We're bidding on a defence ministry tender for an unmanned, battery-electric tracked carrier. It takes supplies forward and brings wounded people back over ground where nobody should be driving. They want 2,000 a year. Price carries most of the score, so aim for under 14,000 euros each to make. Units do their own repairs, so as many wearing parts as possible should come from an ordinary industrial parts dealer.

It carries 300 kg. The load is up to 600 mm wide, 1,200 long and 600 high, or a stretcher 580 mm wide that sticks out at both ends. Top speed is 15 km/h. It works four hours on a charge at 1.8 kW average draw, and it has to use the 72 V chargers they already own. Fully loaded, it keeps climbing at 15 degrees, manages short banks of 30 degrees, and can stop and hold on them. Keep ground pressure under 25 kPa. A stump 250 mm high and 400 wide must pass between the tracks. Expect mud, rain, stones and brush.

For transport it may be 1.7 m long, 1.45 m wide and 1 m high, and it must weigh less than 400 kg empty. The operator drives by radio and video and has to see over the load. If the link drops or somebody on the spot wants it stopped, it stops and stays put. A dead one must be towable without tools.

**Design reasoning**

**What 700 kg asks of the tracks**

At the mass limit the loaded carrier weighs 400 + 300 = 700 kg, or 6.87 kN. I assume 8 % rolling resistance on soft ground. Climbing 15 degrees then takes 1.78 + 0.53 = 2.3 kN, and 30 degrees takes 3.43 + 0.48 = 3.9 kN. Ground pressure needs at least 6,867 / (2 × 1,001 × 0.025) = 137 mm of track width on a 1,001 mm contact length. I use 180 mm, which also leaves room for guide horns beside the wheels.

**A low bed between two pods**

A flat bed over everything would sit above the motors and raise the load by more than 200 mm. Motors under a low bed fail on the stump: 150 mm of motor below an underside at 345 mm leaves 195 mm. So each track becomes a pod that carries its own motor and batteries above the belt, and an open ladder bed joins the two. The cargo rests on rods 376 mm above the ground.

The bed's three cross beams are S355 tube, 50.8 × 25.4 × 3, spanning 734 mm. With all 3 kN at the middle of one beam, the stress is 3,000 × 734 / 4 / 3,140 = 175 MPa against a yield of 355.

**Getting torque down to the sprocket**

A gearmotor in line with the sprocket is simplest, but it would hang between the tracks with its underside at 214 − 75 = 139 mm. I put the motor in the nose above the track and bring the drive down with a 10B chain in a narrow case. A 7:1 planetary gearbox and 14 to 24 teeth give a ratio of 12.

- Rated: 8.7 N m × 12 × 0.93 = 97 N m. On the sprocket's 81.5 mm radius that is 1.19 kN a track, 2.38 kN in all, just above the 15 degree demand.
- Peak: 20 N m gives 223 N m and 5.5 kN in all, enough for 30 degrees. The controllers allow this for 20 s at most.
- Speed: 15 km/h is 488 rpm at the sprocket and 5,860 at the motor, which runs to 6,000 with a weakened field.
- Holding: the spring-applied brakes give 2 × 16 × 12 / 0.0815 = 4.7 kN against 3.43.

At peak the chain pulls 223 / 0.0608 = 3.7 kN. The chainwheel overhangs the inner bearing, so the drive shaft, 25 mm at its bearings, is 42CrMo4, and a second plate doubles each beam's front end. The motor's mounting slots and a jack screw take up chain wear.

**Wheels that also tension the track**

Rigid wheels would put the load on whichever wheel meets a stone. Each side therefore has two rocking bogies, each with two 266 mm solid-tyred wheels, on stock UCP205 pillow blocks. A sprung idler would add a wheel and its slide on each side. Instead the rear bogie slides 30 mm forward and 20 mm rearward on two M12 screws, and the belt supplies the recoil. Its fabric plies stretch 1 % at 3 kN, which is 32 mm over 3.2 m, or 94 N/mm. Steel cords would be too stiff for that.

Coil springs press each bogie's end wheel into the track. Polyurethane buffers end the bump travel at 5.6 degrees, which is only 170 × sin 5.6° = 17 mm at the wheel. Larger bumps rock the whole vehicle.

**Gates for cargo and stretchers**

Each end has a tubular gate that folds out by 90 degrees, so a stretcher can overhang. Two sprung bolts hold it, with bevelled tips that latch when it is pushed shut. Fixed ends would be cheaper, but they would block the stretcher.

With the gates open only friction would keep a stretcher from sliding out, and 30 degrees asks for tan 30° = 0.58, more than painted steel gives. So four 25 mm ratchet straps, good for 2.5 kN each, must come with each carrier; they aren't in the model yet. They are looped round the bed's side rails and the stretcher's frame, each against a foot or cross bar that keeps it from sliding along the pole, two pulling forward and two rearward, at 45 degrees to the rails at most. Even on ground with a friction of 1, braking asks no more of them than the load's weight, 2.94 kN, and two straps hold 2 × 2.5 × cos 45° = 3.5. A side rail then bends with 1,470 × 442 / 4 / 1,600 = 102 MPa at its middle holes against a yield of 235. The bed's rods keep the loops from sliding along it.

**Seeing over the load**

The lens stands 1,200 mm above the ground, 824 mm above the cargo rods. A fixed mast would break the 1 m transport height, so it pivots 80 degrees rearward under a clamp lever.

**Power, wiring and stopping**

Four 72 V, 36.5 Ah packs hold 10.5 kWh, while the duty needs 1.8 × 4 = 7.2. Each weighs 14.5 kg, so one person can lift it out. The packs are sealed, so their boxes only shed rain. The control board, contactors and radio get closed housings with foam seals and a membrane vent.

The cable between the pods runs in a steel duct just behind the bed's front beam, and bent steel tubes guard it over the tracks. Each cable passes the housings' end walls in its own grommet.

There are two stop buttons: one on the rear of the left battery box, and one on the left housing's lid, 400 mm behind the front and 621 mm above the ground. With the rear one alone, somebody in front would have to walk 1.2 m along the vehicle to reach it. The wall round the mast's foot keeps brush off the front button but hides it from further off, so a label on the wall's front, not drawn yet, must point to it. Each button has two channels that work without the processor: one cuts the contactor coils, the other the controllers' enable line. Either one applies both brakes. For towing, a finger from below draws each brake's release lever rearward. A switch that it works blocks driving while a brake is freed.

**Making 2,000 a year to a price**

Large covers, decks and beams are needed once or twice a vehicle, so they are laser-cut and, where they have folds, bent on the brake, with no press tools. Small pieces that repeat earn a blanking die: 12 posts a vehicle is 24,000 a year. Spring seats, at 16,000 a year, are cold-headed. Rails and bed beams are sawn tube. The bed's rails and gates are the same pieces at both ends, turned round.

Frames are S355 and S235, welded and powder coated. Folded covers are DC01. Bearings, chains, wheels, tracks, gearmotors, packs and all electrics but the control board are bought.

**Assembly and service**

1. Weld both track frames, join them to the bed, and coat the hull.
2. Fit sprockets, shafts, motors and chains.
3. Bolt up the bogies, then wrap, splice and tension the tracks.
4. Fit electrics, housings, boxes and noses, then load the packs and fit their lids.
5. Hang the gates and fit the mast.

Covers lift off slackened bolts through open slots. The chain is oiled through a port in the nose.

**Check against the brief**

- Payload 300 kg: met at rest for a load lying across the bed's rails, with 175 MPa in the worst beam; shocks and weld fatigue are still to be calculated. A boot between two rails can bend a rod, which yields at about 8 × 355 × 25 / 156 = 455 N, so the rods must grow to the gates' 9.5 mm, good for 1,540.
- Load space: met, with 672 mm between the gate cheeks and 1,377 mm between the gate stops.
- Stretcher: met for width. The stops stand 13 mm above the rods at the edges, so a flat-bottomed stretcher rides on 10 mm of them a side and can slip off; they must be lowered. With the gates open its straps keep it from sliding out, 1.2 times on paper.
- 15 km/h: met on paper with charged packs, with only 2 % of motor speed in hand; nearly empty ones need their own sum. To be tested.
- Four hours: met at 1.8 kW, with 10.5 kWh for 7.2.
- 72 V charging: not shown. The packs end at 20 × 4.2 = 84 V; the buyer has yet to tell us the chargers' end voltage and plug.
- 15 degrees: not shown. At the mass limit 2.38 kN beats 2.31 by only 3 %, which a rolling resistance of 9.1 % uses up. To be measured; more than that needs a stronger motor. 30 degrees: met for 20 s by the motors; grip on mud is to be tested. Holding: met by the brakes, 1.37 times. Stopping downhill leaves them 1.3 kN; their heat has to be worked out.
- Ground pressure: met on average, 19 kPa at the mass limit. The bed's middle lies 78 mm ahead of the contact's, so with all the mass there the front bogies press with 2 × 19 × 0.62 = 24 kPa. A load further forward can pass 25: the balance must be computed and, if need be, the packs moved rearward.
- Stump: met, with 304 mm under the tow lugs. Beside each track the pillow blocks clear the ground by only 85 mm.
- Size: met, 1,517 long, 1,291 wide over the flap hinges, and about 865 high with the mast folded. The hinges can snag in brush and need a deflector ahead of them.
- Mass: estimated at 369 kg before cables and paint, for which 31 kg are left; to be weighed.
- View over the load: met, by 224 mm.
- Stopping on the spot: met in the circuit, with one button at the rear and one within reach from the front. Stopping on a lost link is not shown: the control board's time-out has to be written, then tested.
- Towing without tools: met in the layout, from the front only, where the tow lugs are. Their two 10 mm pins, with spring clips, have still to be added to the parts.
- Mud, rain and stones: seals and the tracks' running to be tested.
- Dealer parts: met for bearings and chain. Tracks and their sprockets, wheels, both chain sprockets and gearmotors need their own spares.
- 2,000 a year: the processes suit it.
- Price: not costed, so the 14,000 euros stay open until the parts are quoted. Stock bearings, the sliding bogie and cover pieces without press tools serve it.

A pivot turn on grippy ground (friction 0.7) asks about 1.25 times the rated pull, so long spells of turning will heat the motors; the controllers must limit them by their winding sensors.

design.py (build123d, millimetres) builds the pieces and their assembly, and ends with product, the parts list, where each made piece names the folder of its shop programs. Its other words: bodies: what moves as one, the first standing still; joins: how the copies of a body hold; joints: a tree, each at 0 in the pose drawn; stops: copies that meet at the end of a range; loops: pins that close a linkage; couples: gears, screws, belts and cables; followers: pushed along until they touch; rolls: how it runs on the floor; springs: their two ends; cables: drawn only; order: each copy with the way it comes from, and how far; show: about six seconds of the product at work; along: threaded on before the wire is fixed; carries: the load of its use; yearly: how many are made in a year; spec: the ratings, loads, sizes and flows of such a product; drives: what moves each axis; tools: tool points with their payload. Part 1 of 5:

FILE: design.py
"""Tracked cargo carrier: two battery-electric track pods joined by an open ladder bed.

x runs across (the vehicle's left is +x), y rearward from the noses, z up from the ground.
Inside a pod, u is measured outward from the middle of its track.
"""
import math

from build123d import *


# Stock
SKIN, PANEL, SHEET, PLATE, SLAB = 1.9, 2.28, 3.04, 4.76, 6.35
TUBE, WIDE_TUBE, TUBE_WALL, THIN_WALL, TUBE_R = 25.4, 50.8, 3, 1.6, 4.5
CLEAR = {3: 3.4, 4: 4.5, 5: 5.5, 6: 7, 8: 9, 10: 11}
WASHER = {6: (12, 6.4, 1.6), 8: (16, 8.4, 1.6), 10: (20, 10.5, 2)}  # ISO 7089: outside, bore, thickness
HEAVY_WASHER = (25, 10.5, 4)  # DIN 7349 M10
WELD_NUT, WELD_NUT_HOLE = {8: (14, 6.5, 10.4, 0.9), 10: (17, 8, 12.4, 1.15)}, {8: 10.6, 10: 12.6}  # DIN 929: across flats, height, and the diameter and height of its centring collar
CLINCH_HOLE, RIVET_NUT_D, RIVET_NUT_HEAD, RIVET_NUT_L = {3: 4.2, 4: 5.4, 5: 6.35}, 9, 11, 14  # clinch nuts in sheet, M6 rivet nuts in tube
THROUGH, SEAM = 2000, 0.5  # a cut through everything; the gap in a folded corner
EDGE_BREAK = 0.3  # brushed onto the cut edges that hands meet, on pieces too long to tumble
LEFT, RIGHT = SIDES = (1, -1)

# Track frame
POD_X, POD_HALF, POD_TOP, SKIRT_Z = 495, 130.5, 586, 382
COVER_U, COVER_GAP = POD_HALF - SKIN, 0.5  # the covers drop over the coated frame with this gap a side
FRAME_U = COVER_U - COVER_GAP
RAIL_U, RAIL_IN = FRAME_U - TUBE / 2, FRAME_U - TUBE
RAIL_Z, FRAME_FRONT, FRAME_REAR = 358, SKIN, 1498
RAIL_TOP = RAIL_Z + WIDE_TUBE
RAIL_FRONT, RAIL_REAR = FRAME_FRONT + SKIN, FRAME_REAR - SKIN
STUB_REAR, INNER_RAIL_FRONT = 62, 218  # the chain passes between them
RAIL_DRAIN_BACK = 15  # from each capped end of an outer rail to its drain
BOLT_Z, CROSS_BOLT_U = RAIL_TOP - TUBE / 2, 77
DECK_HALF, DECK_TOP = 123, RAIL_TOP + PANEL
MIDDLE_Y, POST_PITCH, POST_W, POST_LOW = 750, 493, 92, 186
POST_YS = [MIDDLE_Y + k * POST_PITCH for k in (-1, 0, 1)]
POST_HOLE_ZS, POST_HOLE_D, NOTCH_HALF = (240, 318), 10, 32
BEAM_U, BEAM_W, BEAM_R, BEAM_LOW, BEAM_TOP = 66, 46, 7, 157, 250
BEAM_OUT, BEAM_REAR = BEAM_U + PLATE, POST_YS[2] + POST_W / 2 + 18
BEAM_PAD_W, BEAM_PAD_YS = 8, ((400, 600), (1060, 1200))
OUTER_FLANGE_Y, BEAM_FLANGE_Y, BEAM_HOLE = 125, 204, (345, 215)
BEAM_BOLTS = [(420, 200), (457, 200)]  # fixing points in the inner beams' webs
HORN_LOW, HORN_HIGH, HORN_PLATE_REAR = BEAM_LOW + PLATE + BEAM_R + 2, BEAM_TOP - PLATE - BEAM_R - 2, 240
FLAP_HALF, FLAP_LOW, FLAP_T = 115, 310, 5

# Track: a rubber belt on two fabric plies, with a steel drive bar at each end of every window
# The plies give 1 % at 3 kN and are the track's recoil: set five turns of the tension screws past taut, it pulls 1.6 kN,
# 2.1 kN with a wheel on a 20 mm stone, and still 0.5 kN with both bogies at their bump stops.
TRACK_W, TRACK_PITCH, TRACK_LINKS, BELT_T = 180, 64, 50, 8
RIB_H, RIB_T, RIB_OFF, WINDOW = 11, 6, 19, (19, 24)
GUIDE_U, GUIDE_W, GUIDE_H, GUIDE_L = 49.5, 16, 24, 44  # steel-cored guide horns, 1.5 mm clear of the tyres and 2.5 of the sprocket's rings
SPLICE, SPLICE_BOLT_US = (170, 18, 3), (-76, -58, 58, 76)
SPROCKET_Y, SPROCKET_Z, SPROCKET_TEETH = 88, 214, 8
RING_D, RING_W, STAR_T = 152.4, 31, 15.88
SPROCKET_R = SPROCKET_TEETH * TRACK_PITCH / (2 * math.pi)
CORD = SPROCKET_R - RING_D / 2  # from the belt's inner face to its plies
TYRE_D, TYRE_W, TYRE_SHOULDER, RIM_D, WHEEL_HUB_L = 266, 80, 6, 190, 86  # solid rubber on an aluminium centre
WHEEL_Z = RIB_H + BELT_T + TYRE_D / 2

# Bogies on UCP205 pillow blocks
PILLOW_U, PILLOW_H, PILLOW_L, PILLOW_W, PILLOW_BASE, PILLOW_BOLTS, PILLOW_SLOT = 92, 36.5, 140, 38, 16, 105, (13, 19)
PILLOW_BOLT_Y = (PILLOW_BOLTS + PILLOW_SLOT[1] - CLEAR[10]) / 2  # at the far ends of the block's slots, so that block, nut plate and spring seat slide as one
PIVOT_Z, FRONT_PIVOT_Y, ARM = BEAM_LOW - PILLOW_H, 497, 170
ROCKER_U, EAR_LOW, EAR_YS, EAR_W, EAR_R, DROPOUT_W = 49, -34, (72, 154), 66, 11, 10.5
THROAT_R, THROAT_Z = 10, 16  # the round relief at each ear's root, and where its two flanks would meet
STOP_Y, COIL_D, COIL_WIRE, COIL_TURNS, COIL_FREE = 105, 42, 5, 4, 74  # 31 N/mm; each pair presses an end wheel down into the track
SEAT_Z, EAR_TOP = BEAM_LOW - PLATE, PIVOT_Z + EAR_LOW + SLAB
COIL_L = SEAT_Z - EAR_TOP
SEAT_PIN_D, SEAT_PIN_L, SEAT_PIN_HOLE, SPIGOT_D, SPIGOT_H = 10, 9, 10.5, 30, 8
BUFFER_D, BUFFER_TIP_D, BUFFER_H, BUFFER_STUD_L = 30, 24, 40, 6  # the bump stop, which stands on the ear inside the spring
REBOUND_Y, REBOUND_HS = 136, (50, 25)  # the rebound stops on the other ear: the front one meets the beam, the rear one the tension lug
SLACKEN, TAKE_UP, TENSION_SCREW_L = 30, 20, 120  # the rear bogie's travel forward and rearward from a new track's setting
TENSION_BAR, TENSION_LUG_L, TENSION_THREAD_L, TENSION_CLEAR = 25.4, 52, 22, 13  # the lug
TENSION_Z = BEAM_LOW - TENSION_BAR / 2
JOURNAL_D, BOGIE_SHAFT_HALF, BOGIE_BAR = 25, 113, 31.75
WHEEL_BEARING, RACE_D, BALL_D, BALL_CIRCLE_D = (20, 47, 14), 28.6, 7.94, 34.5  # 6204-2RS
BEARING_SEAT_U, WHEEL_FLOAT, AXLE_PLAY = WHEEL_HUB_L / 2 - WHEEL_BEARING[2], 0.4, 0.01  # the inner rings float between shoulder and circlip
AXLE_SHOULDER, AXLE_END = BEARING_SEAT_U - WHEEL_FLOAT, ROCKER_U - 0.2
CIRCLIP_U, CIRCLIP_T, GROOVE_D, GROOVE_W = WHEEL_HUB_L / 2 + WHEEL_FLOAT, 1.2, 19, 1.3  # DIN 471 20
END_THREAD = (20, 25)  # tapped and drilled depth in axles and drive shafts

# Drive shaft in two-bolt 205 flange bearings, with a DIN 6885 key 8 x 7
FLANGE_BOLTS, FLANGE_BASE, INSERT_FROM, INSERT_TO, INSERT_D = 76, 11, 3, 30, 34
NARROW_INSERT_W = 15  # CS205, in the inner housing
SHAFT_D, COLLAR_D, SHAFT_OUT, SHAFT_PLAY = 30, 34.925, 106, 0.02
INSERT_U = BEAM_OUT + INSERT_FROM
SHOULDER_U = INSERT_U - 1.5  # clear of both bearings: the end screw clamps chainwheel, inner bearing and hub against the collar
KEY_W, KEY_H, KEY_SINK, KEY_RISE, HUB_KEY_L, HUB_KEY_U = 8, 7, 4, 3.3, 63, -18
HUB_D, HUB_FROM, HUB_TO, HUB_NOSE_D, HUB_NOSE_U = 50.8, -INSERT_U, 20, 40, -58
CHAINWHEEL_L, CHAINWHEEL_HUB_D, HEX_BORE, HEX_PLAY = 30, 80, 22, 0.05
CAP_D, CAP_T, SUNK_HEAD_D, CENTRE_D = 34, 5, 17.92, 9
CHAIN_END_U = -INSERT_U - NARROW_INSERT_W - CHAINWHEEL_L
SHAFT_END_U = CHAIN_END_U + 0.5

# Chain ISO 606 10B-1 and gearmotor
CHAIN_PITCH, CHAIN_LINKS, ROLLER_D, CHAIN_INSIDE, CHAIN_W, LINK_H, TOOTH_W = 15.875, 56, 10.16, 9.65, 17, 14.7, 9.1
CHAIN_U = CHAIN_END_U + TOOTH_W / 2
PINION_TEETH, WHEEL_TEETH, GEARBOX_RATIO = 14, 24, 7
PINION_L, SPLINE, SPLINE_PLAY = 17, (6, 21, 25, 5), (0.04, 0.4, 0.15)  # ISO 14: splines, root, outside, width; a sliding fit, centred on the root
MOTOR_Y, MOTOR_D, MOTOR_BOLTS, PILOT_D = 180, 150, (32, 61), 70
CHAIN_SLACKEN, CHAIN_TAKE_UP = 2, 14  # the motor's travel from a new chain's setting: 3 % of wear
MOTOR_FACE_U = -RAIL_IN + SLAB
GEARBOX_L, STATOR_L, BRAKE_L, ROTOR_D, ROTOR_L = 62, 118, 40, 88, 84
GEARBOX_D, MOTOR_SCREW_R, MOTOR_SHAFT_D, MOTOR_SHAFT_L = 112, 66, 14, 19
TERMINAL_TURN, TERMINAL_R, BRAKE_D, BRAKE_PLUG_U = 30, 83, 120, 107
RELEASE_U, RELEASE_W, RELEASE_D, RELEASE_BOSS_R, RELEASE_L, RELEASE_ANGLE = MOTOR_FACE_U + GEARBOX_L + STATOR_L + 11, 10, 108, 72, 58, 15
RELEASE_GUARD, SWITCH_R, SWITCH_LIFT, SWITCH_TRAVEL = (35, 92), 78, 2, 3  # the pocket round the release lever, and the switch that the release ring presses
RELEASE_GUARD_Y, PLUNGER_D, PLUNGER_L, PLUNGER_HEAD = MOTOR_Y + 16, 5, 8, (8, 2)
RELEASE_SLOT, RELEASE_SLOT_Y = (11, 38), MOTOR_Y + 13  # width and travel in the deck, for the lever's whole throw with a new or a worn chain
JACK_AT, JACK_L, MOUNT_REAR, MOUNT_TOP, GUSSET_Y = (-62, MOTOR_Y + 2), 55, 269, 572, 266.5
CASE_R, CASE_REAR, CASE_EAR_R, CASE_EAR_ANGLES, CASE_TOP_BOLT = 76, 208, 82, (210, 315), (32, 334)
CASE_STRIP_W, CASE_STRIP_ZS, CASE_STRIP_Y = 17, (221, 357), SPROCKET_Y - CASE_R - 0.6
CASE_SPACER_D, CASE_SPACER_WALL = 11.112, 2
CASE_SEAL_D, CASE_SEAL_T, DRAIN_D = 102, 6, 8

# Pod covers
CREASE_Z, NOSE_SETBACK, NOSE_L = 466, 30, 330
LAMP_WINDOW = [(-84, 499, 10), (84, 499, 10), (84, 577, 10), (-84, 533, 10)]
LOUVRE_YS, LOUVRE_Z, LOUVRE_PITCH, LOUVRE_COUNT, LOUVRE_L, LOUVRE_ANGLE = (152, 252), 563, 26, 5, 18, 30
PORT_SIZE, PORT_AT, NOSE_BOLT_YS = (62, 40), (199, 490), (15, 306)
CHAIN_GUARD, CHAIN_GUARD_Y, GUARD_STUD_Y, OIL_SLOT_W, OIL_SLOT_PITCH = (146, 60), 183, 63, 4, 9
LAMP_U, LAMP_Z, LAMP_D, LAMP_FRONT, LAMP_WALL_Y, LAMP_SHELF_Z = 46, 528, 62, 34, 95, 496
LAMP_PLUG = (11, 27)  # from the lamp's back and from its axis
MID_FRONT = NOSE_L + 0.5
MID_REAR, BOX_REAR = {LEFT: 583, RIGHT: 505}, {LEFT: 1209, RIGHT: 965}
MID_BOLT_YS = {LEFT: (364, 503, 531), RIGHT: (364, 450)}
BOX_BOLT_YS = {LEFT: (682, 822, 960, 1068, 1098), RIGHT: (558, 688, 822, 928)}
SPARE_BOLT_YS = (1038, 1174)  # fixing points on the right pod's rear deck
WALL_BOLTS = {s: [(y, z) for y in (MID_FRONT + 17, MID_REAR[s] - 22) for z in (427, 564)] for s in SIDES}  # fixing points on both walls of a housing
BOX_SCREWS = [(674, 489), (757, 489)]  # and on those of the left box
GASKET_T, GASKET_GAP, MID_OPENING_HALF, MID_RIM = 3, 2, 105, 18
WALL_SEAL_T, WALL_SEAL_W, WALL_FOOT_Z, SILL_W = 6, 10, DECK_TOP + 4, 8
MID_LID_Z = POD_TOP + GASKET_GAP
MID_LID_TOP = MID_LID_Z + SHEET
HATCH_Y, HATCH_HALF, HATCH_ZS, HATCH_GAP, BREAKER_Z = {LEFT: 452, RIGHT: 418}, 47, (444, 546), 4, 491
WALL_U = COVER_U + PANEL
HINGE_U, HINGE_Z, HINGE_HALF, HINGE_SCREW, HATCH_OPEN = WALL_U + 10, 553, 24, (14, 16), 120
BREAKER_SCREW_Z, BREAKER_WINDOW = 32, (28, 46)
LID_FRONT, LEDGE_REAR = {LEFT: 660, RIGHT: 508}, {LEFT: 685, RIGHT: 535}
LID_TOP, LID_SKIRT, LID_PIVOT_BACK, LID_PIVOT_Z, LOCK_BACK, LID_SEAL_T = 592, 15, 14, 553, 20, 5.5
LID_HALF = POD_HALF + 1.6 + SKIN

# Batteries and electrics
PACK, PACK_GAP, PACK_PLAY, PACK_ROD_Y, MAT_T = (230, 200, 148), 16, 0.5, {LEFT: 907, RIGHT: 746}, 3
TRAY_LIP, TRAY_FLARE, SIDE_FLARE_L, END_FLARE_L, END_LIP_HALF = 16, 30, 14, 8, 66
PACK_Z = DECK_TOP + SKIN + MAT_T
PACK_TOP = PACK_Z + PACK[2]
PACK_PLUG, PACK_LINK_Y, LANE_Z, LANE_US, LANE_HOLE_Z = (102, 30), 55, 574, (104, 74), 568
CONTROLLER, CONTROLLER_Z, CONTROLLER_SCREWS = (180, 58, 100), 470, (98, 38)
CONTROLLER_PORTS, PHASE_US = {"control": -82, "plus": -62, "brake loop": -42, "minus": -21, "lamp": 62, "brake": 82}, (0, 21, 42)
PORT_AHEAD, SOCKET_H = 36, 6
BULKHEAD_US, BULKHEAD_Z, GROMMET_HOLE = {"control": -90, "plus": -64, "brake loop": -38, "minus": -12, "release": 90}, 562, 20
BAY_VENT_U, VENT_HOLE = 40, 12.4  # a membrane vent lets each sealed housing breathe
PACK_LEAD_D, CORE_D, HARNESS_D, LEAD_D, THIN_LEAD_D = 12, 7, 8, 6, 4  # over the sheath: 2 x 6 mm2, 1 x 10 mm2, and three sizes of control lead
BREAKER, CONTACTOR, CONVERTER, RADIO, JUNCTION = (76, 50, 82), (56, 50, 72), (64, 56, 32), (84, 80, 45), (40, 50, 30)
HARNESS_U, HARNESS_Y, CONTACTOR_U, CONTACTOR_AHEAD, CONTACTOR_SCREWS = -83, 358, -10, 20, 33
GUARD_TUBE_D, GUARD_TUBE_R, GUARD_TUBE_RUN, GUARD_TUBE_TOP = 15.875, 32, 82, DECK_TOP + 10
CONVERTER_AT, CONVERTER_SCREWS, RADIO_AT, RADIO_SCREWS = (58, 366), 40, (-76, 512), (20, 48)
BOARD_AT, BOARD, BOARD_HOLES, STANDOFF_H = (43, 520), (120, 90, 1.6), (55, 40), 12 - PANEL
BOARD_PLUGS = {"supply": (0, -36), "contactor": (-32, -36), "harness": (32, -36), "radio": (-32, 36), "stop": (0, 36), "controller": (32, 36), "release": (42, -18), "front stop": (0, 8)}
JUNCTION_AT, JUNCTION_SCREWS, STOP_BUTTON_AT = (-80, 448), 32, (-45, 460)
FRONT_STOP_AT = (50, 400)  # on the mast base, ahead of its pad
BREAKER_PLUGS, BREAKER_TAP, CONTACTOR_PLUGS, CONVERTER_PLUGS = (12, 29), (-48, -8), (18, 12), (22, 18)  # sockets, from the origin of their unit
RADIO_PLUGS = {"board": (26, 32), "antenna": (-24, -12), "camera": (0, 13)}
JUNCTION_PLUGS = {"harness": (-10, -14), "release": (10, -14), "control": (-10, 12), "coil": (10, 12)}

# Bed and gates
BED_TOP, BED_RAIL_XS, BED_ROD_D, BED_ROD_L, BED_ROD_PITCH = 370, (103.5, 310.5), 6.35, 176, 55
BED_LOW, BED_HALF, BED_EDGE = BED_TOP - TUBE, POD_X - FRAME_U, BED_RAIL_XS[1] + WIDE_TUBE / 2
BED_PLATE_YS, DUCT_W, DUCT_H = (235, 405), 70, 24
HARNESS_Z = BED_LOW - DUCT_H / 2
BED_COVER, BED_COVER_SCREWS = (152, 96), (66, 38)
GATE_Y, GATE_Z, GATE_H, GATE_HALF, GATE_TUBE_D = 22, 369, 183, 345, 22.225
GATE_ROD_D, GATE_ROD_ZS, UPRIGHT_W, UPRIGHT_FRONT, UPRIGHT_BACK, UPRIGHT_TAIL = 9.525, (52, 114), 55, -15, 14, -24
UPRIGHT_X = BED_EDGE - 0.5 - UPRIGHT_W / 2
GATE_STOP = (UPRIGHT_W + 1, 25.4, 44.45)  # length and legs of an angle
SIDE_RAIL_Y, TONGUE_Y, TOW_LUG_Y, TOW_LUG_Z, TOW_LUG_OFF = GATE_Y + UPRIGHT_BACK + GATE_STOP[1], GATE_Y + 14, 42, 326, 22
LATCH_D, LATCH_Z, LATCH_END, LATCH_TIP, LATCH_THREAD_L, LATCH_TRAVEL = 7.938, 77, 260, 344, 20, 10
HANDLE_XS, HANDLE_W, HANDLE_DROP, HANDLE_FORK_W = (275, 208), 22, 18.5, 10.3
CHEEK_WINDOW = [(16, 30, 5), (60, 30, 5), (16, 70, 5)]
PIVOT_HOLE, PIN_GRIP, LATCH_BEVEL, DRIVER_NOTCH_D = 10.5, 8.8, 42, 18
SLEEVE_D, CROSS_PIN_D = 15.875, 3
CROSS_PIN_X = UPRIGHT_X + UPRIGHT_W / 2 - PANEL - CROSS_PIN_D / 2
SPRING_X = UPRIGHT_X - UPRIGHT_W / 2 + PANEL
SPRING_D, SPRING_WIRE, SPRING_FREE, SPRING_L = 11, 1, 62, CROSS_PIN_X - CROSS_PIN_D / 2 - SPRING_X

# Mast and camera
MAST_Y, MAST_PIVOT_Z, MAST_DEPTH, MAST_TAIL, CLAMP_R, MAST_FOLD = 522, 662, 38.1, 22, 38, 80
CHEEK_U, MAST_HOLE_D, MAST_HOLE_Z = TUBE / 2 + 0.3, 12, 1103
CAMERA_Z, CAMERA_HALF, CAMERA_YS, CAMERA_H, LENS_Z, LENS_D = 1156, 54.5, (-80, 90), 86, 44, 76
HEAD_SCREWS, VISOR_SCREWS = (25, 28), [(k * 44, y) for k in SIDES for y in (-60, 50)]
ANTENNA_Y, VENT_AT, ELBOW_AT, TIE_ZS = 72, (-20, -56), (30, 64), (830, 1080)
GUARD_HALF, GUARD_YS, GUARD_TOP, HOOD_U, HOOD_KNEE = 103, (345, 552), 654, -15, (386, 764)
CONDUIT_D, CONDUIT_AT, COAX_AT = 14, (45, 548), (-28, 410)
GLAND_D, GLAND_H, GLAND_THREAD_L = 20, 30, 12

# Cargo
CRATE, CRATE_YS, BATTEN_H = (550, 510, 272), (385, 985), 24


def solve(miss, low, high):
    """The value between low and high at which the rising function miss is zero."""
    for _ in range(50):
        low, high = ((low + high) / 2, high) if miss((low + high) / 2) < 0 else (low, (low + high) / 2)
    return low


def wraps(wheels):
    """For a band round wheels (y, z, r), listed anticlockwise: where it meets each one, its wrap there, and the straight that follows."""
    runs = []
    for (y, z, r), (y2, z2, r2) in zip(wheels, wheels[1:] + wheels[:1]):
        span = math.hypot(y2 - y, z2 - z)
        runs.append((math.atan2(z2 - z, y2 - y) - math.acos((r - r2) / span), math.sqrt(span**2 - (r - r2) ** 2)))
    return [(runs[k - 1][0], (runs[k][0] - runs[k - 1][0]) % math.tau, runs[k][1]) for k in range(len(wheels))]


def pitches(wheels, pitch, steps):
    """Length of the band in pitches; steps is the angle of one pitch on each wheel."""
    return sum(wrap / step + straight / pitch for (_, wrap, straight), step in zip(wraps(wheels), steps))


def stations(wheels, pitch, steps, start, counts):
    """Place (y, z) and outward angle of points that lie so many pitches on from the angle start on the first wheel."""
    found = []
    for left in counts:
        left = (left + (start - wraps(wheels)[0][0]) % math.tau / steps[0]) % pitches(wheels, pitch, steps)
        for (y, z, r), (angle, wrap, straight), step in zip(wheels, wraps(wheels), steps):
            if left <= wrap / step + straight / pitch:
                angle, run = angle + min(left * step, wrap), max(left - wrap / step, 0) * pitch
                found.append((y + r * math.cos(angle) - run * math.sin(angle), z + r * math.sin(angle) + run * math.cos(angle), angle))
                break
            left -= wrap / step + straight / pitch
    return found


def pitch_radius(teeth):
    return CHAIN_PITCH / 2 / math.sin(math.pi / teeth)


def chain_wheels(motor_z):
    return [(0, 0, pitch_radius(WHEEL_TEETH)), (MOTOR_Y - SPROCKET_Y, motor_z - SPROCKET_Z, pitch_radius(PINION_TEETH))]


def track_wheels(rear_pivot_y):
    return [(SPROCKET_Y, SPROCKET_Z, SPROCKET_R), (FRONT_PIVOT_Y - ARM, WHEEL_Z, TYRE_D / 2 + CORD), (rear_pivot_y + ARM, WHEEL_Z, TYRE_D / 2 + CORD)]


# The motor and the rear bogie stand where chain and track close on whole pitches.
CHAIN_STEPS = [math.tau / WHEEL_TEETH, math.tau / PINION_TEETH]
TRACK_STEPS = [TRACK_PITCH / r for _, _, r in track_wheels(0)]
MOTOR_Z = solve(lambda z: pitches(chain_wheels(z), CHAIN_PITCH, CHAIN_STEPS) - CHAIN_LINKS, 400, 600)
REAR_PIVOT_Y = solve(lambda y: pitches(track_wheels(y), TRACK_PITCH, TRACK_STEPS) - TRACK_LINKS, 1000, 1400)
ROLLERS = stations(chain_wheels(MOTOR_Z), CHAIN_PITCH, CHAIN_STEPS, -math.pi / 2, range(CHAIN_LINKS))
PINION_TURN = math.degrees(max(ROLLERS, key=lambda roller: roller[1])[2]) - 90
CHAIN_LEAN = math.degrees(math.atan2(MOTOR_Y - SPROCKET_Y, MOTOR_Z - SPROCKET_Z))
PIVOT_YS = (FRONT_PIVOT_Y, REAR_PIVOT_Y)
WHEEL_YS = [y + k * ARM for y in PIVOT_YS for k in (-1, 1)]
STOP_YS = (FRONT_PIVOT_Y - STOP_Y, REAR_PIVOT_Y + STOP_Y)
BOGIE_BOLT_YS = (-PILLOW_BOLT_Y, PILLOW_BOLT_Y, STOP_Y)  # two bolts and the spring seat's pin, from a pivot toward its end wheel
TENSION_LUG_Y = REAR_PIVOT_Y - PILLOW_L / 2 - SLACKEN - 2 - TENSION_LUG_L


def polar(r, degrees, about=(0, 0)):
    return about[0] + r * math.cos(math.radians(degrees)), about[1] + r * math.sin(math.radians(degrees))


def corners(a, b):
    return [(i * a, k * b) for i in SIDES for k in SIDES]


CASE_BOLTS = [*(polar(CASE_EAR_R, angle, (SPROCKET_Y, SPROCKET_Z)) for angle in CASE_EAR_ANGLES), CASE_TOP_BOLT]
CASE_LEAVES = math.degrees(math.atan2(RAIL_Z - SPROCKET_Z, CASE_REAR - SPROCKET_Y) - math.acos(CASE_R / math.hypot(RAIL_Z - SPROCKET_Z, CASE_REAR - SPROCKET_Y)))
MOTOR_BOLT_PLACES = [polar(b, -CHAIN_LEAN, polar(a, 90 - CHAIN_LEAN, (MOTOR_Y, MOTOR_Z))) for a, b in corners(*MOTOR_BOLTS)]
STATOR_HOLES = [polar(MOTOR_SCREW_R, angle) for angle in range(0, 360, 60)]
MOTOR_SCREWS = [polar(MOTOR_SCREW_R, TERMINAL_TURN + angle) for angle in (0, 120, 180, 300)]
TERMINAL_LEAN = CHAIN_LEAN + TERMINAL_TURN  # of the motor's sockets, rearward from upright
BED_ROD_YS = [
    *(POST_YS[0] - 66 - k * BED_ROD_PITCH for k in range(3)),
    *(y for side in (-1, 1) for k in range(-3, 4) if (y := MIDDLE_Y + side * POST_PITCH / 2 + k * BED_ROD_PITCH) > BED_PLATE_YS[1]),
    *(POST_YS[2] + 66 + k * BED_ROD_PITCH for k in range(3)),
]


def cover_bolt_ys(side):
    return [*NOSE_BOLT_YS, *MID_BOLT_YS[side], *BOX_BOLT_YS[side]]


def mid_lid_screws(side):
    front, rear = MID_FRONT, MID_REAR[side]
    return [(k * u, y) for k in SIDES for u, y in ((85, front + 8), (118, front + 32), (118, rear - 32), (85, rear - 8))]


def deck_screws(side):
    """The M4 screws that hold the electrics: the contactor, then converter and radio (left) or junction block (right)."""
    holes = [(CONTACTOR_U, HATCH_Y[side] - CONTACTOR_AHEAD + k * CONTACTOR_SCREWS) for k in SIDES]
    if side == RIGHT:
        return holes + [(JUNCTION_AT[0], JUNCTION_AT[1] + k * JUNCTION_SCREWS) for k in SIDES]
    return holes + [(CONVERTER_AT[0] + k * CONVERTER_SCREWS, CONVERTER_AT[1]) for k in SIDES] + [(RADIO_AT[0] + u, RADIO_AT[1] + y) for u, y in corners(*RADIO_SCREWS)]


GUARD_STUDS = [(CHAIN_GUARD_Y + k * GUARD_STUD_Y, PORT_AT[1]) for k in SIDES]
BOARD_SCREWS = [(BOARD_AT[0] + u, BOARD_AT[1] + y) for u, y in corners(*BOARD_HOLES)]


# Sketches that many pieces use. FRONT and SIDE are the planes seen from the front (x, z) and from the side (y, z).
FRONT, SIDE, TOP = Plane.XZ, Plane.YZ, Plane.XY
X, Y, Z = (1, 0, 0), (0, 1, 0), (0, 0, 1)


def outline(plane, points):
    """A polygon; a third number rounds that corner."""
    with BuildSketch() as sketch:
        area = sum(a[0] * b[1] - a[1] * b[0] for a, b in zip(points, points[1:] + points[:1]))
        Polygon(*[point[:2] for point in (points if area > 0 else points[::-1])], align=None)
        for a, b, r in (point for point in points if len(point) == 3):
            fillet(sketch.vertices().sort_by_distance((a, b))[0], r)
    return plane * sketch.sketch


def panel(plane, a0, a1, b0, b1, r=0):
    """A rectangle between two pairs of edges."""
    return outline(plane, [(a, b, r) if r else (a, b) for a, b in ((a0, b0), (a1, b0), (a1, b1), (a0, b1))])


def circles(plane, d, centres):
    with BuildSketch() as sketch:
        with Locations(*centres):
            Circle(d / 2)
    return plane * sketch.sketch


def slots(plane, w, travel, angle, centres):
    with BuildSketch() as sketch:
        with Locations(*centres):
            SlotCenterToCenter(travel, w, rotation=angle)
    return plane * sketch.sketch


def folded(plane, points, t, r=None):
    """Section of a sheet bent at the inside radius r, or at one thickness; points is its outside line, anticlockwise."""
    with BuildSketch() as sketch:
        with BuildLine():
            FilletPolyline(*points, radius=t + (r or t))
            offset(amount=t, side=Side.LEFT)
        make_face()
    return plane * sketch.sketch


def box_section(plane, w, h, wall):
    with BuildSketch() as sketch:
        RectangleRounded(w, h, TUBE_R)
        RectangleRounded(w - 2 * wall, h - 2 * wall, TUBE_R - wall, mode=Mode.SUBTRACT)
    return plane * sketch.sketch


def hexagon(plane, flats):
    with BuildSketch() as sketch:
        RegularPolygon(flats / 2, 6, major_radius=False)
    return plane * sketch.sketch


def band(wheels, outside, inside):
    """Side view of a belt round wheels, from outside to inside of its pitch line."""
    with BuildSketch() as sketch:
        for grow, mode in ((outside, Mode.ADD), (-inside, Mode.SUBTRACT)):
            with BuildLine():
                arcs = [CenterArc((y, z), r + grow, math.degrees(angle), math.degrees(wrap)) for (y, z, r), (angle, wrap, _) in zip(wheels, wraps(wheels))]
                for arc, following in zip(arcs, arcs[1:] + arcs[:1]):
                    Line(arc @ 1, following @ 0)
            make_face(mode=mode)
    return SIDE * sketch.sketch


def turned(points):
    """A round piece about z from its half section (r, z)."""
    with BuildPart() as piece:
        revolve(outline(FRONT, points), Axis.Z)
    return piece.part


def sleeve(outside, inside, length):
    return turned([(inside / 2, 0), (outside / 2, 0), (outside / 2, length), (inside / 2, length)])


def rivet_nut_seats(plane, centres):
    """Countersunk holes in a tube's wall, whose outside face is the plane."""
    head, bore = RIVET_NUT_HEAD / 2, RIVET_NUT_D / 2
    seat = turned([(0, 0), (head, 0), (bore, bore - head), (bore, -TUBE_WALL - 1), (0, -TUBE_WALL - 1)])
    return [plane * Pos(*centre) * seat for centre in centres]


def cut_edges(piece, t):
    """The edges that the laser leaves on both faces of a sheet of thickness t, without those of round holes."""
    normals = {}
    for face in piece.faces():
        for edge in face.edges():
            normals.setdefault(edge, []).append(face.normal_at(edge @ 0.5))
    return [edge for edge, sides in normals.items() if sides[0].dot(sides[-1]) < 0.99 and not edge.is_closed and abs(edge.length - t) > 0.001]


def handed(piece, side):
    return piece if side == LEFT else mirror(piece, SIDE)


# ---------------------------------------------------------------- track frame


def make_rail(side, face, front=RAIL_FRONT, rear=RAIL_REAR):
    """Top rail of a track frame, with rivet nuts for the covers on the face that looks to +x (1) or -x (-1)."""
    inner = face != side
    ys = [y for y in cover_bolt_ys(side) + list(SPARE_BOLT_YS) * (inner and side == RIGHT) if front < y < rear]
    wall = Plane((face * TUBE / 2, 0, (WIDE_TUBE - TUBE) / 2), x_dir=Y, z_dir=(face, 0, 0))
    seats = rivet_nut_seats(wall, [(y, 0) for y in ys])
    underside = Plane((0, 0, -WIDE_TUBE / 2), x_dir=Y, z_dir=(0, 0, -1))
    drains = rivet_nut_seats(underside, [(front + RAIL_DRAIN_BACK, 0), (rear - RAIL_DRAIN_BACK, 0)])
    with BuildPart() as rail:
        extrude(box_section(FRONT.offset(-front), TUBE, WIDE_TUBE, TUBE_WALL), rear - front, dir=Y)
        add(seats, mode=Mode.SUBTRACT)
        if not inner:
            extrude(circles(wall, POST_HOLE_D, [(y, 0) for y in POST_YS]), TUBE_WALL, both=True, mode=Mode.SUBTRACT)
            add(drains, mode=Mode.SUBTRACT)  # they let out the water that enters at the open holes above the posts
    return rail.part


def make_left_outer_rail():
    return make_rail(LEFT, 1)


def make_right_outer_rail():
    return make_rail(RIGHT, -1)


def make_left_inner_rail():
    return make_rail(LEFT, -1, INNER_RAIL_FRONT)


def make_right_inner_rail():
    return make_rail(RIGHT, 1, INNER_RAIL_FRONT)


def make_left_rail_stub():
    return make_rail(LEFT, -1, rear=STUB_REAR)


def make_right_rail_stub():
    return make_rail(RIGHT, 1, rear=STUB_REAR)


def make_rail_cap():
    with BuildPart() as cap:
        with BuildSketch():
            RectangleRounded(WIDE_TUBE, TUBE, TUBE_R)
        extrude(amount=SKIN)
    return cap.part


def make_cross_tube():
    """Joins the rails. Its two holes take rivet nuts for the nose, the battery rods or the mud flap, or drain it."""
    seats = rivet_nut_seats(TOP.offset(TUBE / 2), [(k * CROSS_BOLT_U, 0) for k in SIDES])
    with BuildPart() as tube:
        extrude(box_section(SIDE, TUBE, TUBE, TUBE_WALL), RAIL_IN, both=True)
        add(seats, mode=Mode.SUBTRACT)
    return tube.part


def make_deck(side, brushed):
    """Floor of a pod and its open rear deck, notched for the chain."""
    notch_u, notch_ys = MOTOR_FACE_U + 0.3, (FRAME_FRONT + TUBE - 0.5, MOUNT_REAR + 0.5)
    with BuildPart() as deck:
        extrude(panel(TOP, -DECK_HALF, DECK_HALF, RAIL_FRONT, RAIL_REAR, 3), PANEL, dir=Z)
        extrude(panel(TOP, SEAM - FRAME_U, FRAME_U - SEAM, MID_FRONT - WALL_SEAL_W, MID_REAR[side] + WALL_SEAL_W, 2), PANEL, dir=Z)  # full width under the housing's seals
        extrude(panel(TOP, -POD_HALF, notch_u, *notch_ys), PANEL, both=True, mode=Mode.SUBTRACT)
        extrude(circles(TOP, RIVET_NUT_HEAD + 2, [(k * CROSS_BOLT_U, PACK_ROD_Y[side]) for k in SIDES]), PANEL, both=True, mode=Mode.SUBTRACT)
        extrude(circles(TOP, GUARD_TUBE_D + 0.3, [(HARNESS_U, HARNESS_Y)]), PANEL, both=True, mode=Mode.SUBTRACT)
        extrude(circles(TOP, WELD_NUT_HOLE[10], [JACK_AT]), PANEL, both=True, mode=Mode.SUBTRACT)
        extrude(slots(TOP, *RELEASE_SLOT, 90, [(RELEASE_U, RELEASE_SLOT_Y)]), PANEL, both=True, mode=Mode.SUBTRACT)  # for the brake's release lever
        extrude(circles(TOP, CLINCH_HOLE[4], deck_screws(side)), PANEL, both=True, mode=Mode.SUBTRACT)
        if side == LEFT:
            extrude(circles(TOP, CLINCH_HOLE[3], BOARD_SCREWS), PANEL, both=True, mode=Mode.SUBTRACT)
        if brushed:
            chamfer(cut_edges(deck.part, PANEL), EDGE_BREAK)
    return handed(deck.part, side)


def make_left_deck(brushed=True):
    return make_deck(LEFT, brushed)


def make_right_deck(brushed=True):
    return make_deck(RIGHT, brushed)


def make_post():
    """Channel from rail to beam. Its flanges reach into the beam, and its foot is turned in."""
    deep, half, edge = FRAME_U - BEAM_OUT, POST_W / 2, BEAM_U + BEAM_W - FRAME_U
    under = BEAM_TOP - PLATE - 0.2
    with BuildPart() as post:
        extrude(folded(TOP.offset(POST_LOW), [(-deep, -half), (0, -half), (0, half), (-deep, half)], SHEET), RAIL_Z - POST_LOW, dir=Z)
        waste = [(-deep, RAIL_Z), (-TUBE, RAIL_Z), (-TUBE, BEAM_TOP), (edge + 0.3, BEAM_TOP), (edge + 0.3, under), (-deep + 6, under), (-deep, under - 6)]
        extrude(outline(FRONT, waste), half, both=True, mode=Mode.SUBTRACT)
        extrude(folded(FRONT, [(edge + 3, BEAM_LOW + 2), (0, POST_LOW - 5), (0, POST_LOW)], SHEET), half - 2 * SHEET - 1, both=True)
        extrude(circles(SIDE, POST_HOLE_D, [(0, z) for z in POST_HOLE_ZS]), SHEET, both=True, mode=Mode.SUBTRACT)
    return post.part


def horn_outline(rear):
    """The front end of a beam's web, which holds the drive shaft's bearing."""
    nose = SPROCKET_Y - 42
    return outline(SIDE, [(rear, HORN_LOW), (rear, HORN_HIGH), (SPROCKET_Y + 30, HORN_HIGH), (SPROCKET_Y + 16, SPROCKET_Z + 54, 10), (nose, SPROCKET_Z + 54, 30),
                          (nose, SPROCKET_Z - 54, 30), (SPROCKET_Y + 16, SPROCKET_Z - 54), (SPROCKET_Y + 30, HORN_LOW)])


def horn_holes(bolt_hole):
    return [circles(SIDE, 44, [(SPROCKET_Y, SPROCKET_Z)]), circles(SIDE, 18, [(160, BEAM_HOLE[1])]), circles(SIDE, bolt_hole, [(SPROCKET_Y, SPROCKET_Z + k * FLANGE_BOLTS / 2) for k in SIDES])]


def make_horn_plate():
    """Doubles the horn, which the chain's pull would twist, and carries the bearing's weld nuts"""
    with BuildPart() as plate:
        extrude(horn_outline(HORN_PLATE_REAR), PLATE / 2, both=True)
        for holes in horn_holes(WELD_NUT_HOLE[8]):
            extrude(holes, PLATE, both=True, mode=Mode.SUBTRACT)
    return plate.part


def make_beam(flange_y, hand, brushed, tapped=()):
    """Channel that carries the bogies; its web runs on to hold the drive shaft's bearing."""
    section = [(BEAM_W, BEAM_TOP), (0, BEAM_TOP, BEAM_R + PLATE), (0, BEAM_LOW, BEAM_R + PLATE), (BEAM_W, BEAM_LOW),
               (BEAM_W, BEAM_LOW + PLATE), (PLATE, BEAM_LOW + PLATE, BEAM_R), (PLATE, BEAM_TOP - PLATE, BEAM_R), (BEAM_W, BEAM_TOP - PLATE)]
    bolt_x, floor, pad = PILLOW_U - BEAM_U, TOP.offset(BEAM_LOW), BEAM_W + BEAM_PAD_W
    relief = [(TENSION_LUG_Y - 52, BEAM_LOW), (TENSION_LUG_Y - 1, BEAM_LOW), (TENSION_LUG_Y - 1, HORN_LOW + 6, 6), (TENSION_LUG_Y - 52, HORN_LOW + 6, 6)]
    with BuildPart() as beam:
        extrude(outline(FRONT.offset(-flange_y), section), BEAM_REAR - flange_y, dir=Y)
        extrude(horn_outline(flange_y), PLATE, dir=X)
        for front, rear in BEAM_PAD_YS:
            extrude(outline(floor, [(BEAM_W, front), (pad, front + BEAM_PAD_W), (pad, rear - BEAM_PAD_W), (BEAM_W, rear)]), PLATE, dir=Z)
        for holes in [*horn_holes(CLEAR[8]), circles(SIDE, 18, [BEAM_HOLE]), *(circles(SIDE, 6, [place]) for place in tapped)]:
            extrude(holes, PLATE, both=True, mode=Mode.SUBTRACT)
        extrude(outline(SIDE, relief), BEAM_W, dir=X, mode=Mode.SUBTRACT)  # spanner room at the tension screw and its lock nut
        extrude(circles(floor, CLEAR[10], [(bolt_x, FRONT_PIVOT_Y - y) for y in BOGIE_BOLT_YS]), PLATE, both=True, mode=Mode.SUBTRACT)
        travel = [(bolt_x, REAR_PIVOT_Y + y + (TAKE_UP - SLACKEN) / 2) for y in BOGIE_BOLT_YS]
        extrude(slots(floor, CLEAR[10], SLACKEN + TAKE_UP - 0.6, 90, travel), PLATE, both=True, mode=Mode.SUBTRACT)
        if brushed:
            chamfer(cut_edges(beam.part, PLATE), EDGE_BREAK)
    return handed(beam.part, hand)


def make_left_outer_beam(brushed=True):
    return make_beam(OUTER_FLANGE_Y, LEFT, brushed)


def make_right_outer_beam(brushed=True):
    return make_beam(OUTER_FLANGE_Y, RIGHT, brushed)


def make_left_inner_beam(brushed=True):
    return make_beam(BEAM_FLANGE_Y, RIGHT, brushed, BEAM_BOLTS)

def make_right_inner_beam(brushed=True):
    return make_beam(BEAM_FLANGE_Y, LEFT, brushed, BEAM_BOLTS)


def make_nut_plate():
    """Lies in a beam with the weld nuts of a pillow block, spreads their load along the flange, and locates the spring's seat."""
    with BuildPart() as plate:
        extrude(panel(TOP, -14, 14, BOGIE_BOLT_YS[0] - 16, BOGIE_BOLT_YS[-1] + 16, 6), PLATE, dir=Z)
        extrude(circles(TOP, WELD_NUT_HOLE[10], [(0, y) for y in BOGIE_BOLT_YS[:2]]), PLATE, dir=Z, mode=Mode.SUBTRACT)
        extrude(circles(TOP, SEAT_PIN_HOLE, [(0, STOP_Y)]), PLATE, dir=Z, mode=Mode.SUBTRACT)
    return plate.part


def make_tension_lug():
    """A square bar under the beam, tapped at its front end. The rear bogie's rebound buffer meets its underside wherever the track is set."""
    with BuildPart() as lug:
        Box(TENSION_BAR, TENSION_BAR, TENSION_LUG_L, align=(Align.CENTER, Align.CENTER, Align.MIN))
        Hole(6)
        extrude(circles(TOP.offset(TENSION_THREAD_L), TENSION_CLEAR, [(0, 0)]), TENSION_LUG_L, dir=Z, mode=Mode.SUBTRACT)
    return lug.part


def make_release_guard():
    """Walls the brake's release lever in against the outer rail, so that only a finger from below moves it; x is outward from the rail's inner face"""
    deep, half = RELEASE_GUARD[0], RELEASE_GUARD[1] / 2
    with BuildPart() as guard:
        extrude(folded(TOP, [(0, half), (-deep, half), (-deep, -half), (0, -half)], SHEET), WIDE_TUBE, dir=Z)
    return guard.part


def case_outline(top):
    """Side view of the chain case, up to the height top."""
    with BuildSketch() as sketch:
        with BuildLine():
            bowl = CenterArc((SPROCKET_Y, SPROCKET_Z), CASE_R, 180, 180 + CASE_LEAVES)
            Polyline(bowl @ 1, (CASE_REAR, RAIL_Z), (CASE_REAR, top), (SPROCKET_Y - CASE_R, top), bowl @ 0)
        make_face()
        with Locations(*CASE_BOLTS[:2]):
            Circle(9)
    return SIDE * sketch.sketch


def make_motor_plate():
    """Back of the chain case below the deck, and above it the motor's slotted mount, which also walls the lamp's recess off from the chain.
    It is welded to rails, post, lamp wall and gusset"""
    front, rear, low, post = FRAME_FRONT + TUBE, POST_YS[0] - TUBE / 2, BOLT_Z - TUBE / 2 - 0.5, POST_YS[0] - POST_W / 2 + SHEET
    mount = [(front, RAIL_Z), (SPROCKET_Y, RAIL_Z), (SPROCKET_Y, BEAM_TOP + 5), (post, BEAM_TOP + 5), (post, RAIL_Z), (rear, RAIL_Z), (rear, RAIL_TOP), (MOUNT_REAR, RAIL_TOP),
             (MOUNT_REAR, MOUNT_TOP, 8), (front + 8, MOUNT_TOP, 8), (front, LAMP_Z)]
    travel, lean = CHAIN_SLACKEN + CHAIN_TAKE_UP, 90 - CHAIN_LEAN
    pilot, *bolts = (polar(travel / 2 - CHAIN_SLACKEN, lean, place) for place in [(MOTOR_Y, MOTOR_Z), *MOTOR_BOLT_PLACES])
    with BuildPart() as plate:
        extrude(case_outline(low), SLAB / 2, both=True)
        extrude(outline(SIDE, mount), SLAB / 2, both=True)
        extrude(panel(SIDE, CASE_STRIP_Y, front, *CASE_STRIP_ZS), SLAB / 2, both=True)  # sets the case strip off the rim
        extrude(circles(SIDE, CASE_SEAL_D, [(SPROCKET_Y, SPROCKET_Z)]), SLAB, both=True, mode=Mode.SUBTRACT)
        extrude(slots(SIDE, PILOT_D + 0.4, travel, lean, [pilot]), SLAB, both=True, mode=Mode.SUBTRACT)
        extrude(slots(SIDE, CLEAR[8], travel, lean, bolts), SLAB, both=True, mode=Mode.SUBTRACT)
        extrude(circles(SIDE, 6, CASE_BOLTS), SLAB, both=True, mode=Mode.SUBTRACT)
    return plate.part


def make_motor_gusset():
    """Braces the motor plate's rear edge on the cross tube"""
    high = MOUNT_TOP - 10 - DECK_TOP
    with BuildPart() as gusset:
        extrude(outline(FRONT, [(0, 0), (90, 0), (90, 10), (10, high), (0, high)]), SHEET / 2, both=True)
    return gusset.part


def make_chain_case_cover():
    with BuildPart() as cover:
        extrude(case_outline(SKIRT_Z - 1), SKIN / 2, both=True)
        extrude(circles(SIDE, CLEAR[6], CASE_BOLTS), SKIN, both=True, mode=Mode.SUBTRACT)
    return cover.part


def make_chain_case_rim():
    """A strip rolled round the chainwheel and welded to the cover. The chain is oiled through the port in the nose."""
    with BuildPart() as rim:
        with BuildSketch(SIDE):
            with BuildLine():
                bowl = CenterArc((SPROCKET_Y, SPROCKET_Z), CASE_R, 180, 180 + CASE_LEAVES)
                Line((SPROCKET_Y - CASE_R, RAIL_Z - 1), bowl @ 0)
                Line(bowl @ 1, Vector(CASE_REAR, RAIL_Z) - 2 * (bowl % 1))
                offset(amount=SKIN, side=Side.LEFT)
            make_face()
        extrude(amount=TUBE / 2, both=True)
        extrude(circles(TOP.offset(SPROCKET_Z - CASE_R), DRAIN_D, [(0, SPROCKET_Y)]), 2 * SKIN, both=True, mode=Mode.SUBTRACT)  # drain
    return rim.part


def make_case_strip():
    """On the motor plate's front edge; it laps over the seam of the chain case."""
    with BuildPart() as strip:
        extrude(panel(FRONT, -CASE_STRIP_W / 2, CASE_STRIP_W / 2, *CASE_STRIP_ZS, 1), -SKIN, dir=Y)
    return strip.part


def make_case_spacer():
    """Carries a chain case bolt's clamping force"""
    return sleeve(CASE_SPACER_D, CASE_SPACER_D - 2 * CASE_SPACER_WALL, TUBE)


def make_case_seal():
    """Oiled felt, drawn free; it runs on the chainwheel's hub and shuts the case against the track's mud"""
    with BuildPart() as seal:
        with BuildSketch():
            Circle(CASE_SEAL_D / 2)
            Circle(CHAINWHEEL_HUB_D / 2 - 0.5, mode=Mode.SUBTRACT)
        extrude(amount=CASE_SEAL_T)
    return seal.part


def make_lamp_wall():
    """Splash wall behind the lamp opening, which carries the lamp and braces the motor plate."""
    with BuildPart() as wall:
        extrude(panel(FRONT, MOTOR_FACE_U, -MOTOR_FACE_U, 0, LAMP_Z + 36 - DECK_TOP, 2), SKIN / 2, both=True)
        extrude(circles(FRONT, CLEAR[8], [(LAMP_U, LAMP_Z - DECK_TOP)]), SKIN, both=True, mode=Mode.SUBTRACT)
    return wall.part


def make_lamp_shelf():
    """Floor of the lamp's recess, from the lamp wall forward."""
    with BuildPart() as shelf:
        extrude(panel(TOP, MOTOR_FACE_U + 4, -MOTOR_FACE_U - 4, 12 - LAMP_WALL_Y, 0, 2), -SKIN, dir=Z)
    return shelf.part


def make_harness_tube():
    """Guards the harness over the track, from the deck down and into the duct; x is the pod's u"""
    with BuildPart() as tube:
        with BuildLine():
            FilletPolyline((0, 0, GUARD_TUBE_TOP - HARNESS_Z), (0, 0, 0), (-GUARD_TUBE_RUN, 0, 0), radius=GUARD_TUBE_R)
        with BuildSketch(TOP.offset(GUARD_TUBE_TOP - HARNESS_Z)):
            Circle(GUARD_TUBE_D / 2)
            Circle(GUARD_TUBE_D / 2 - THIN_WALL, mode=Mode.SUBTRACT)
        sweep()
    return tube.part


def make_battery_tray():
    """Its flared lips lead a pack in and locate it"""
    half_w, half_l = PACK[0] / 2 + PACK_PLAY + SKIN, PACK[1] / 2 + PACK_PLAY + SKIN

    def section(half, flare):
        lip = [(half, 0), (half, TRAY_LIP), polar(flare, 90 - TRAY_FLARE, (half, TRAY_LIP))]
        return [(-a, z) for a, z in lip[::-1]] + lip

    with BuildPart() as tray:
        extrude(folded(FRONT, section(half_w, SIDE_FLARE_L), SKIN), half_l - 3 * SKIN, both=True)
        extrude(folded(SIDE, section(half_l, END_FLARE_L), SKIN), END_LIP_HALF, both=True)
        extrude(panel(TOP, -80, 80, -65, 65, 15), SKIN, both=True, mode=Mode.SUBTRACT)
    return tray.part


def make_battery_mat():
    with BuildPart() as mat:
        with BuildSketch():
            RectangleRounded(PACK[0] - 6, PACK[1] - 6, 8)
        extrude(amount=MAT_T)
    return mat.part


def make_battery_clamp():
    """Reaches past the middle of both packs"""
    with BuildPart() as clamp:
        with BuildSketch():
            RectangleRounded(2 * CROSS_BOLT_U + 24, 260, 10)
            with GridLocations(0, 150, 1, 2):
                RectangleRounded(90, 70, 20, mode=Mode.SUBTRACT)
            with GridLocations(2 * CROSS_BOLT_U, 0, 2, 1):
                Circle(CLEAR[6] / 2, mode=Mode.SUBTRACT)
        extrude(amount=SHEET)
    return clamp.part


def make_mud_flap():
    with BuildPart() as flap:
        extrude(panel(FRONT, -FLAP_HALF, FLAP_HALF, FLAP_LOW - BOLT_Z, TUBE / 2, 4), FLAP_T, dir=Y)
        extrude(circles(FRONT, CLEAR[6], [(k * CROSS_BOLT_U, 0) for k in SIDES]), FLAP_T, both=True, mode=Mode.SUBTRACT)
    return flap.part


def make_flap_strip():
    with BuildPart() as strip:
        extrude(panel(FRONT, -FLAP_HALF, FLAP_HALF, -12, 12, 3), SHEET, dir=Y)
        extrude(circles(FRONT, CLEAR[6], [(k * CROSS_BOLT_U, 0) for k in SIDES]), SHEET, both=True, mode=Mode.SUBTRACT)
    return strip.part


# ---------------------------------------------------------------- running gear


def make_drive_shaft():
    """Along z, which is the pod's u; the hub's keyway looks to +x, and a hexagon drives it from the chainwheel."""
    journal, seat, collar = (JOURNAL_D - SHAFT_PLAY) / 2, (SHAFT_D - SHAFT_PLAY) / 2, COLLAR_D / 2
    half_section = [(0, SHAFT_END_U + CENTRE_D / 2 / math.tan(math.radians(30))), (CENTRE_D / 2, SHAFT_END_U), (journal - 1, SHAFT_END_U), (journal, SHAFT_END_U + 1), (journal, -SHOULDER_U),
                    (seat - 1, -SHOULDER_U), (seat, -SHOULDER_U + 1), (seat, HUB_TO), (collar, HUB_TO), (collar, SHOULDER_U - 1), (collar - 1, SHOULDER_U),
                    (journal, SHOULDER_U), (journal, SHAFT_OUT - 1), (journal - 1, SHAFT_OUT), (0, SHAFT_OUT)]
    end = TOP.offset(SHAFT_END_U)
    with BuildPart() as shaft:
        revolve(outline(FRONT, half_section), Axis.Z)
        extrude(slots(SIDE.offset(SHAFT_D / 2 - KEY_SINK), KEY_W, HUB_KEY_L - KEY_W, 90, [(0, HUB_KEY_U)]), KEY_H, dir=X, mode=Mode.SUBTRACT)
        with BuildSketch(end):
            Circle(seat)
            RegularPolygon((HEX_BORE - HEX_PLAY) / 2, 6, major_radius=False, mode=Mode.SUBTRACT)
        extrude(amount=CHAINWHEEL_L, mode=Mode.SUBTRACT)
        extrude(circles(end, 8, [(0, 0)]), END_THREAD[0], dir=Z, mode=Mode.SUBTRACT)
        extrude(circles(end, 6.8, [(0, 0)]), END_THREAD[1], dir=Z, mode=Mode.SUBTRACT)
    return shaft.part


def make_end_cap():
    """Draws a chainwheel against the inner bearing; countersunk for ISO 10642 M8."""
    return turned([(4.5, 0), (CAP_D / 2 - 0.5, 0), (CAP_D / 2, 0.5), (CAP_D / 2, CAP_T - 0.5), (CAP_D / 2 - 0.5, CAP_T), (SUNK_HEAD_D / 2, CAP_T), (4.5, CAP_T + 4.5 - SUNK_HEAD_D / 2)])


def make_sprocket_hub():
    """Its nose reaches through the horn and bears on the inner bearing's ring"""
    bore, rim, nose, ring = SHAFT_D / 2, HUB_D / 2, HUB_NOSE_D / 2, INSERT_D / 2
    half_section = [(bore + 0.6, HUB_FROM), (ring, HUB_FROM), (nose, HUB_FROM + nose - ring), (nose, HUB_NOSE_U), (rim - 1, HUB_NOSE_U), (rim, HUB_NOSE_U + 1),
                    (rim, HUB_TO - 1), (rim - 1, HUB_TO), (bore + 0.6, HUB_TO), (bore, HUB_TO - 0.6), (bore, HUB_FROM + 0.6)]
    with BuildPart() as hub:
        revolve(outline(FRONT, half_section), Axis.Z)
        extrude(panel(TOP, 0, bore + KEY_RISE, -KEY_W / 2, KEY_W / 2), HUB_FROM, both=True, mode=Mode.SUBTRACT)
    return hub.part


def make_sprocket_star():
    root = RING_D / 2
    with BuildPart() as star:
        with BuildSketch():
            Circle(root)
            with PolarLocations(0, SPROCKET_TEETH, 180 / SPROCKET_TEETH):
                Polygon((root - 5, -11), (root + BELT_T, -10), (root + BELT_T + 5, -5), (root + BELT_T + 5, 5), (root + BELT_T, 10), (root - 5, 11), align=None)
            Circle(HUB_D / 2 + 0.1, mode=Mode.SUBTRACT)
            with PolarLocations(50, SPROCKET_TEETH, 180 / SPROCKET_TEETH):
                Circle(11, mode=Mode.SUBTRACT)  # mud holes
        extrude(amount=STAR_T / 2, both=True)
    return star.part


def make_sprocket_ring():
    """Carries the belt beside the teeth"""
    return sleeve(RING_D, RING_D - 2 * TUBE_WALL, RING_W)


def make_rocker(brushed=True):
    """Side of a bogie, with an ear and a flared slot for the axle at each end. Each ear is tapped for either buffer, so that it serves both hands."""
    rise, (near, far), neck, slot = WHEEL_Z - PIVOT_Z, EAR_YS, EAR_LOW + SLAB + EAR_R + 1.5, DROPOUT_W / 2
    dropout = [(ARM - slot, rise - 14), (ARM - slot, rise), (ARM + slot, rise), (ARM + slot, rise - 14), (ARM + 11, rise - 22)]
    half = [(36, -34, 30), (near, THROAT_Z, THROAT_R), (near, neck), (far, neck), *dropout, (ARM + 18, rise - 22, 4), (ARM + 18, rise + 18, 16), (ARM - 30, rise + 18, 60), (50, 40, 60)]
    with BuildPart() as rocker:
        extrude(outline(SIDE, half + [(-point[0], *point[1:]) for point in half[::-1]]), SLAB, dir=X)
        for y in (near, -far):
            extrude(folded(FRONT.offset(-y), [(0, neck), (0, EAR_LOW), (EAR_W, EAR_LOW)], SLAB, EAR_R), far - near, dir=Y)
        extrude(circles(TOP.offset(EAR_LOW), 8, [(PILLOW_U - ROCKER_U, k * y) for k in SIDES for y in (STOP_Y, REBOUND_Y)]), SLAB, both=True, mode=Mode.SUBTRACT)
        extrude(circles(SIDE, JOURNAL_D + 0.2, [(0, 0)]), SLAB, both=True, mode=Mode.SUBTRACT)
        extrude(circles(SIDE, DROPOUT_W, [(k * ARM, rise) for k in SIDES]), SLAB, both=True, mode=Mode.SUBTRACT)
        if brushed:
            chamfer(cut_edges(rocker.part, SLAB), EDGE_BREAK)
    return rocker.part


def make_bogie_spring():
    return sleeve(COIL_D, COIL_D - 2 * COIL_WIRE, COIL_L)


SEAT_SECTION = [(0, -PLATE - SPIGOT_H), (SPIGOT_D / 2 - 1, -PLATE - SPIGOT_H), (SPIGOT_D / 2, 1 - PLATE - SPIGOT_H), (SPIGOT_D / 2, -PLATE), (COIL_D / 2, -PLATE), (COIL_D / 2, 0),
                (SEAT_PIN_D / 2, 0), (SEAT_PIN_D / 2, SEAT_PIN_L - 1), (SEAT_PIN_D / 2 - 1, SEAT_PIN_L), (0, SEAT_PIN_L)]


def make_spring_seat():
    """From the beam's underside, against which the spring holds it. Its pin stands in the nut plate; its spigot centres the spring and takes the bump buffer"""
    return turned(SEAT_SECTION)


def make_bogie_shaft():
    journal = (JOURNAL_D - SHAFT_PLAY) / 2
    half = [(BOGIE_BAR / 2, ROCKER_U), (journal, ROCKER_U), (journal, BOGIE_SHAFT_HALF - 1), (journal - 1, BOGIE_SHAFT_HALF), (0, BOGIE_SHAFT_HALF)]
    return turned(half + [(r, -z) for r, z in half[::-1]])


def make_wheel_axle():
    """Grooved for two circlips and tapped M10 at both ends. The rockers clamp the axle alone, and never the bearings"""
    journal = (WHEEL_BEARING[0] - AXLE_PLAY) / 2
    tapped, drilled = (AXLE_END - depth for depth in END_THREAD)
    groove = [(journal, CIRCLIP_U), (GROOVE_D / 2, CIRCLIP_U), (GROOVE_D / 2, CIRCLIP_U + GROOVE_W), (journal, CIRCLIP_U + GROOVE_W)]
    half = [(TUBE / 2, AXLE_SHOULDER), (journal, AXLE_SHOULDER), *groove, (journal, AXLE_END - 1), (journal - 1, AXLE_END), (5, AXLE_END), (5, tapped), (4.25, tapped), (4.25, drilled), (0, drilled - 1.55)]
    return turned(half + [(r, -z) for r, z in half[::-1]])


# ---------------------------------------------------------------- pod covers


def skirt_notch(plane, y):
    """Clears a post's head and the bed's lugs."""
    return outline(plane, [(y - NOTCH_HALF, SKIRT_Z - 1), (y + NOTCH_HALF, SKIRT_Z - 1), (y + NOTCH_HALF, RAIL_TOP, 3), (y - NOTCH_HALF, RAIL_TOP, 3)])


def skirt_slots(plane, places):
    """Open below, so that a cover lifts off its slackened bolts."""
    return slots(plane, CLEAR[6], BOLT_Z - SKIRT_Z, 90, [(place, (BOLT_Z + SKIRT_Z) / 2) for place in places])
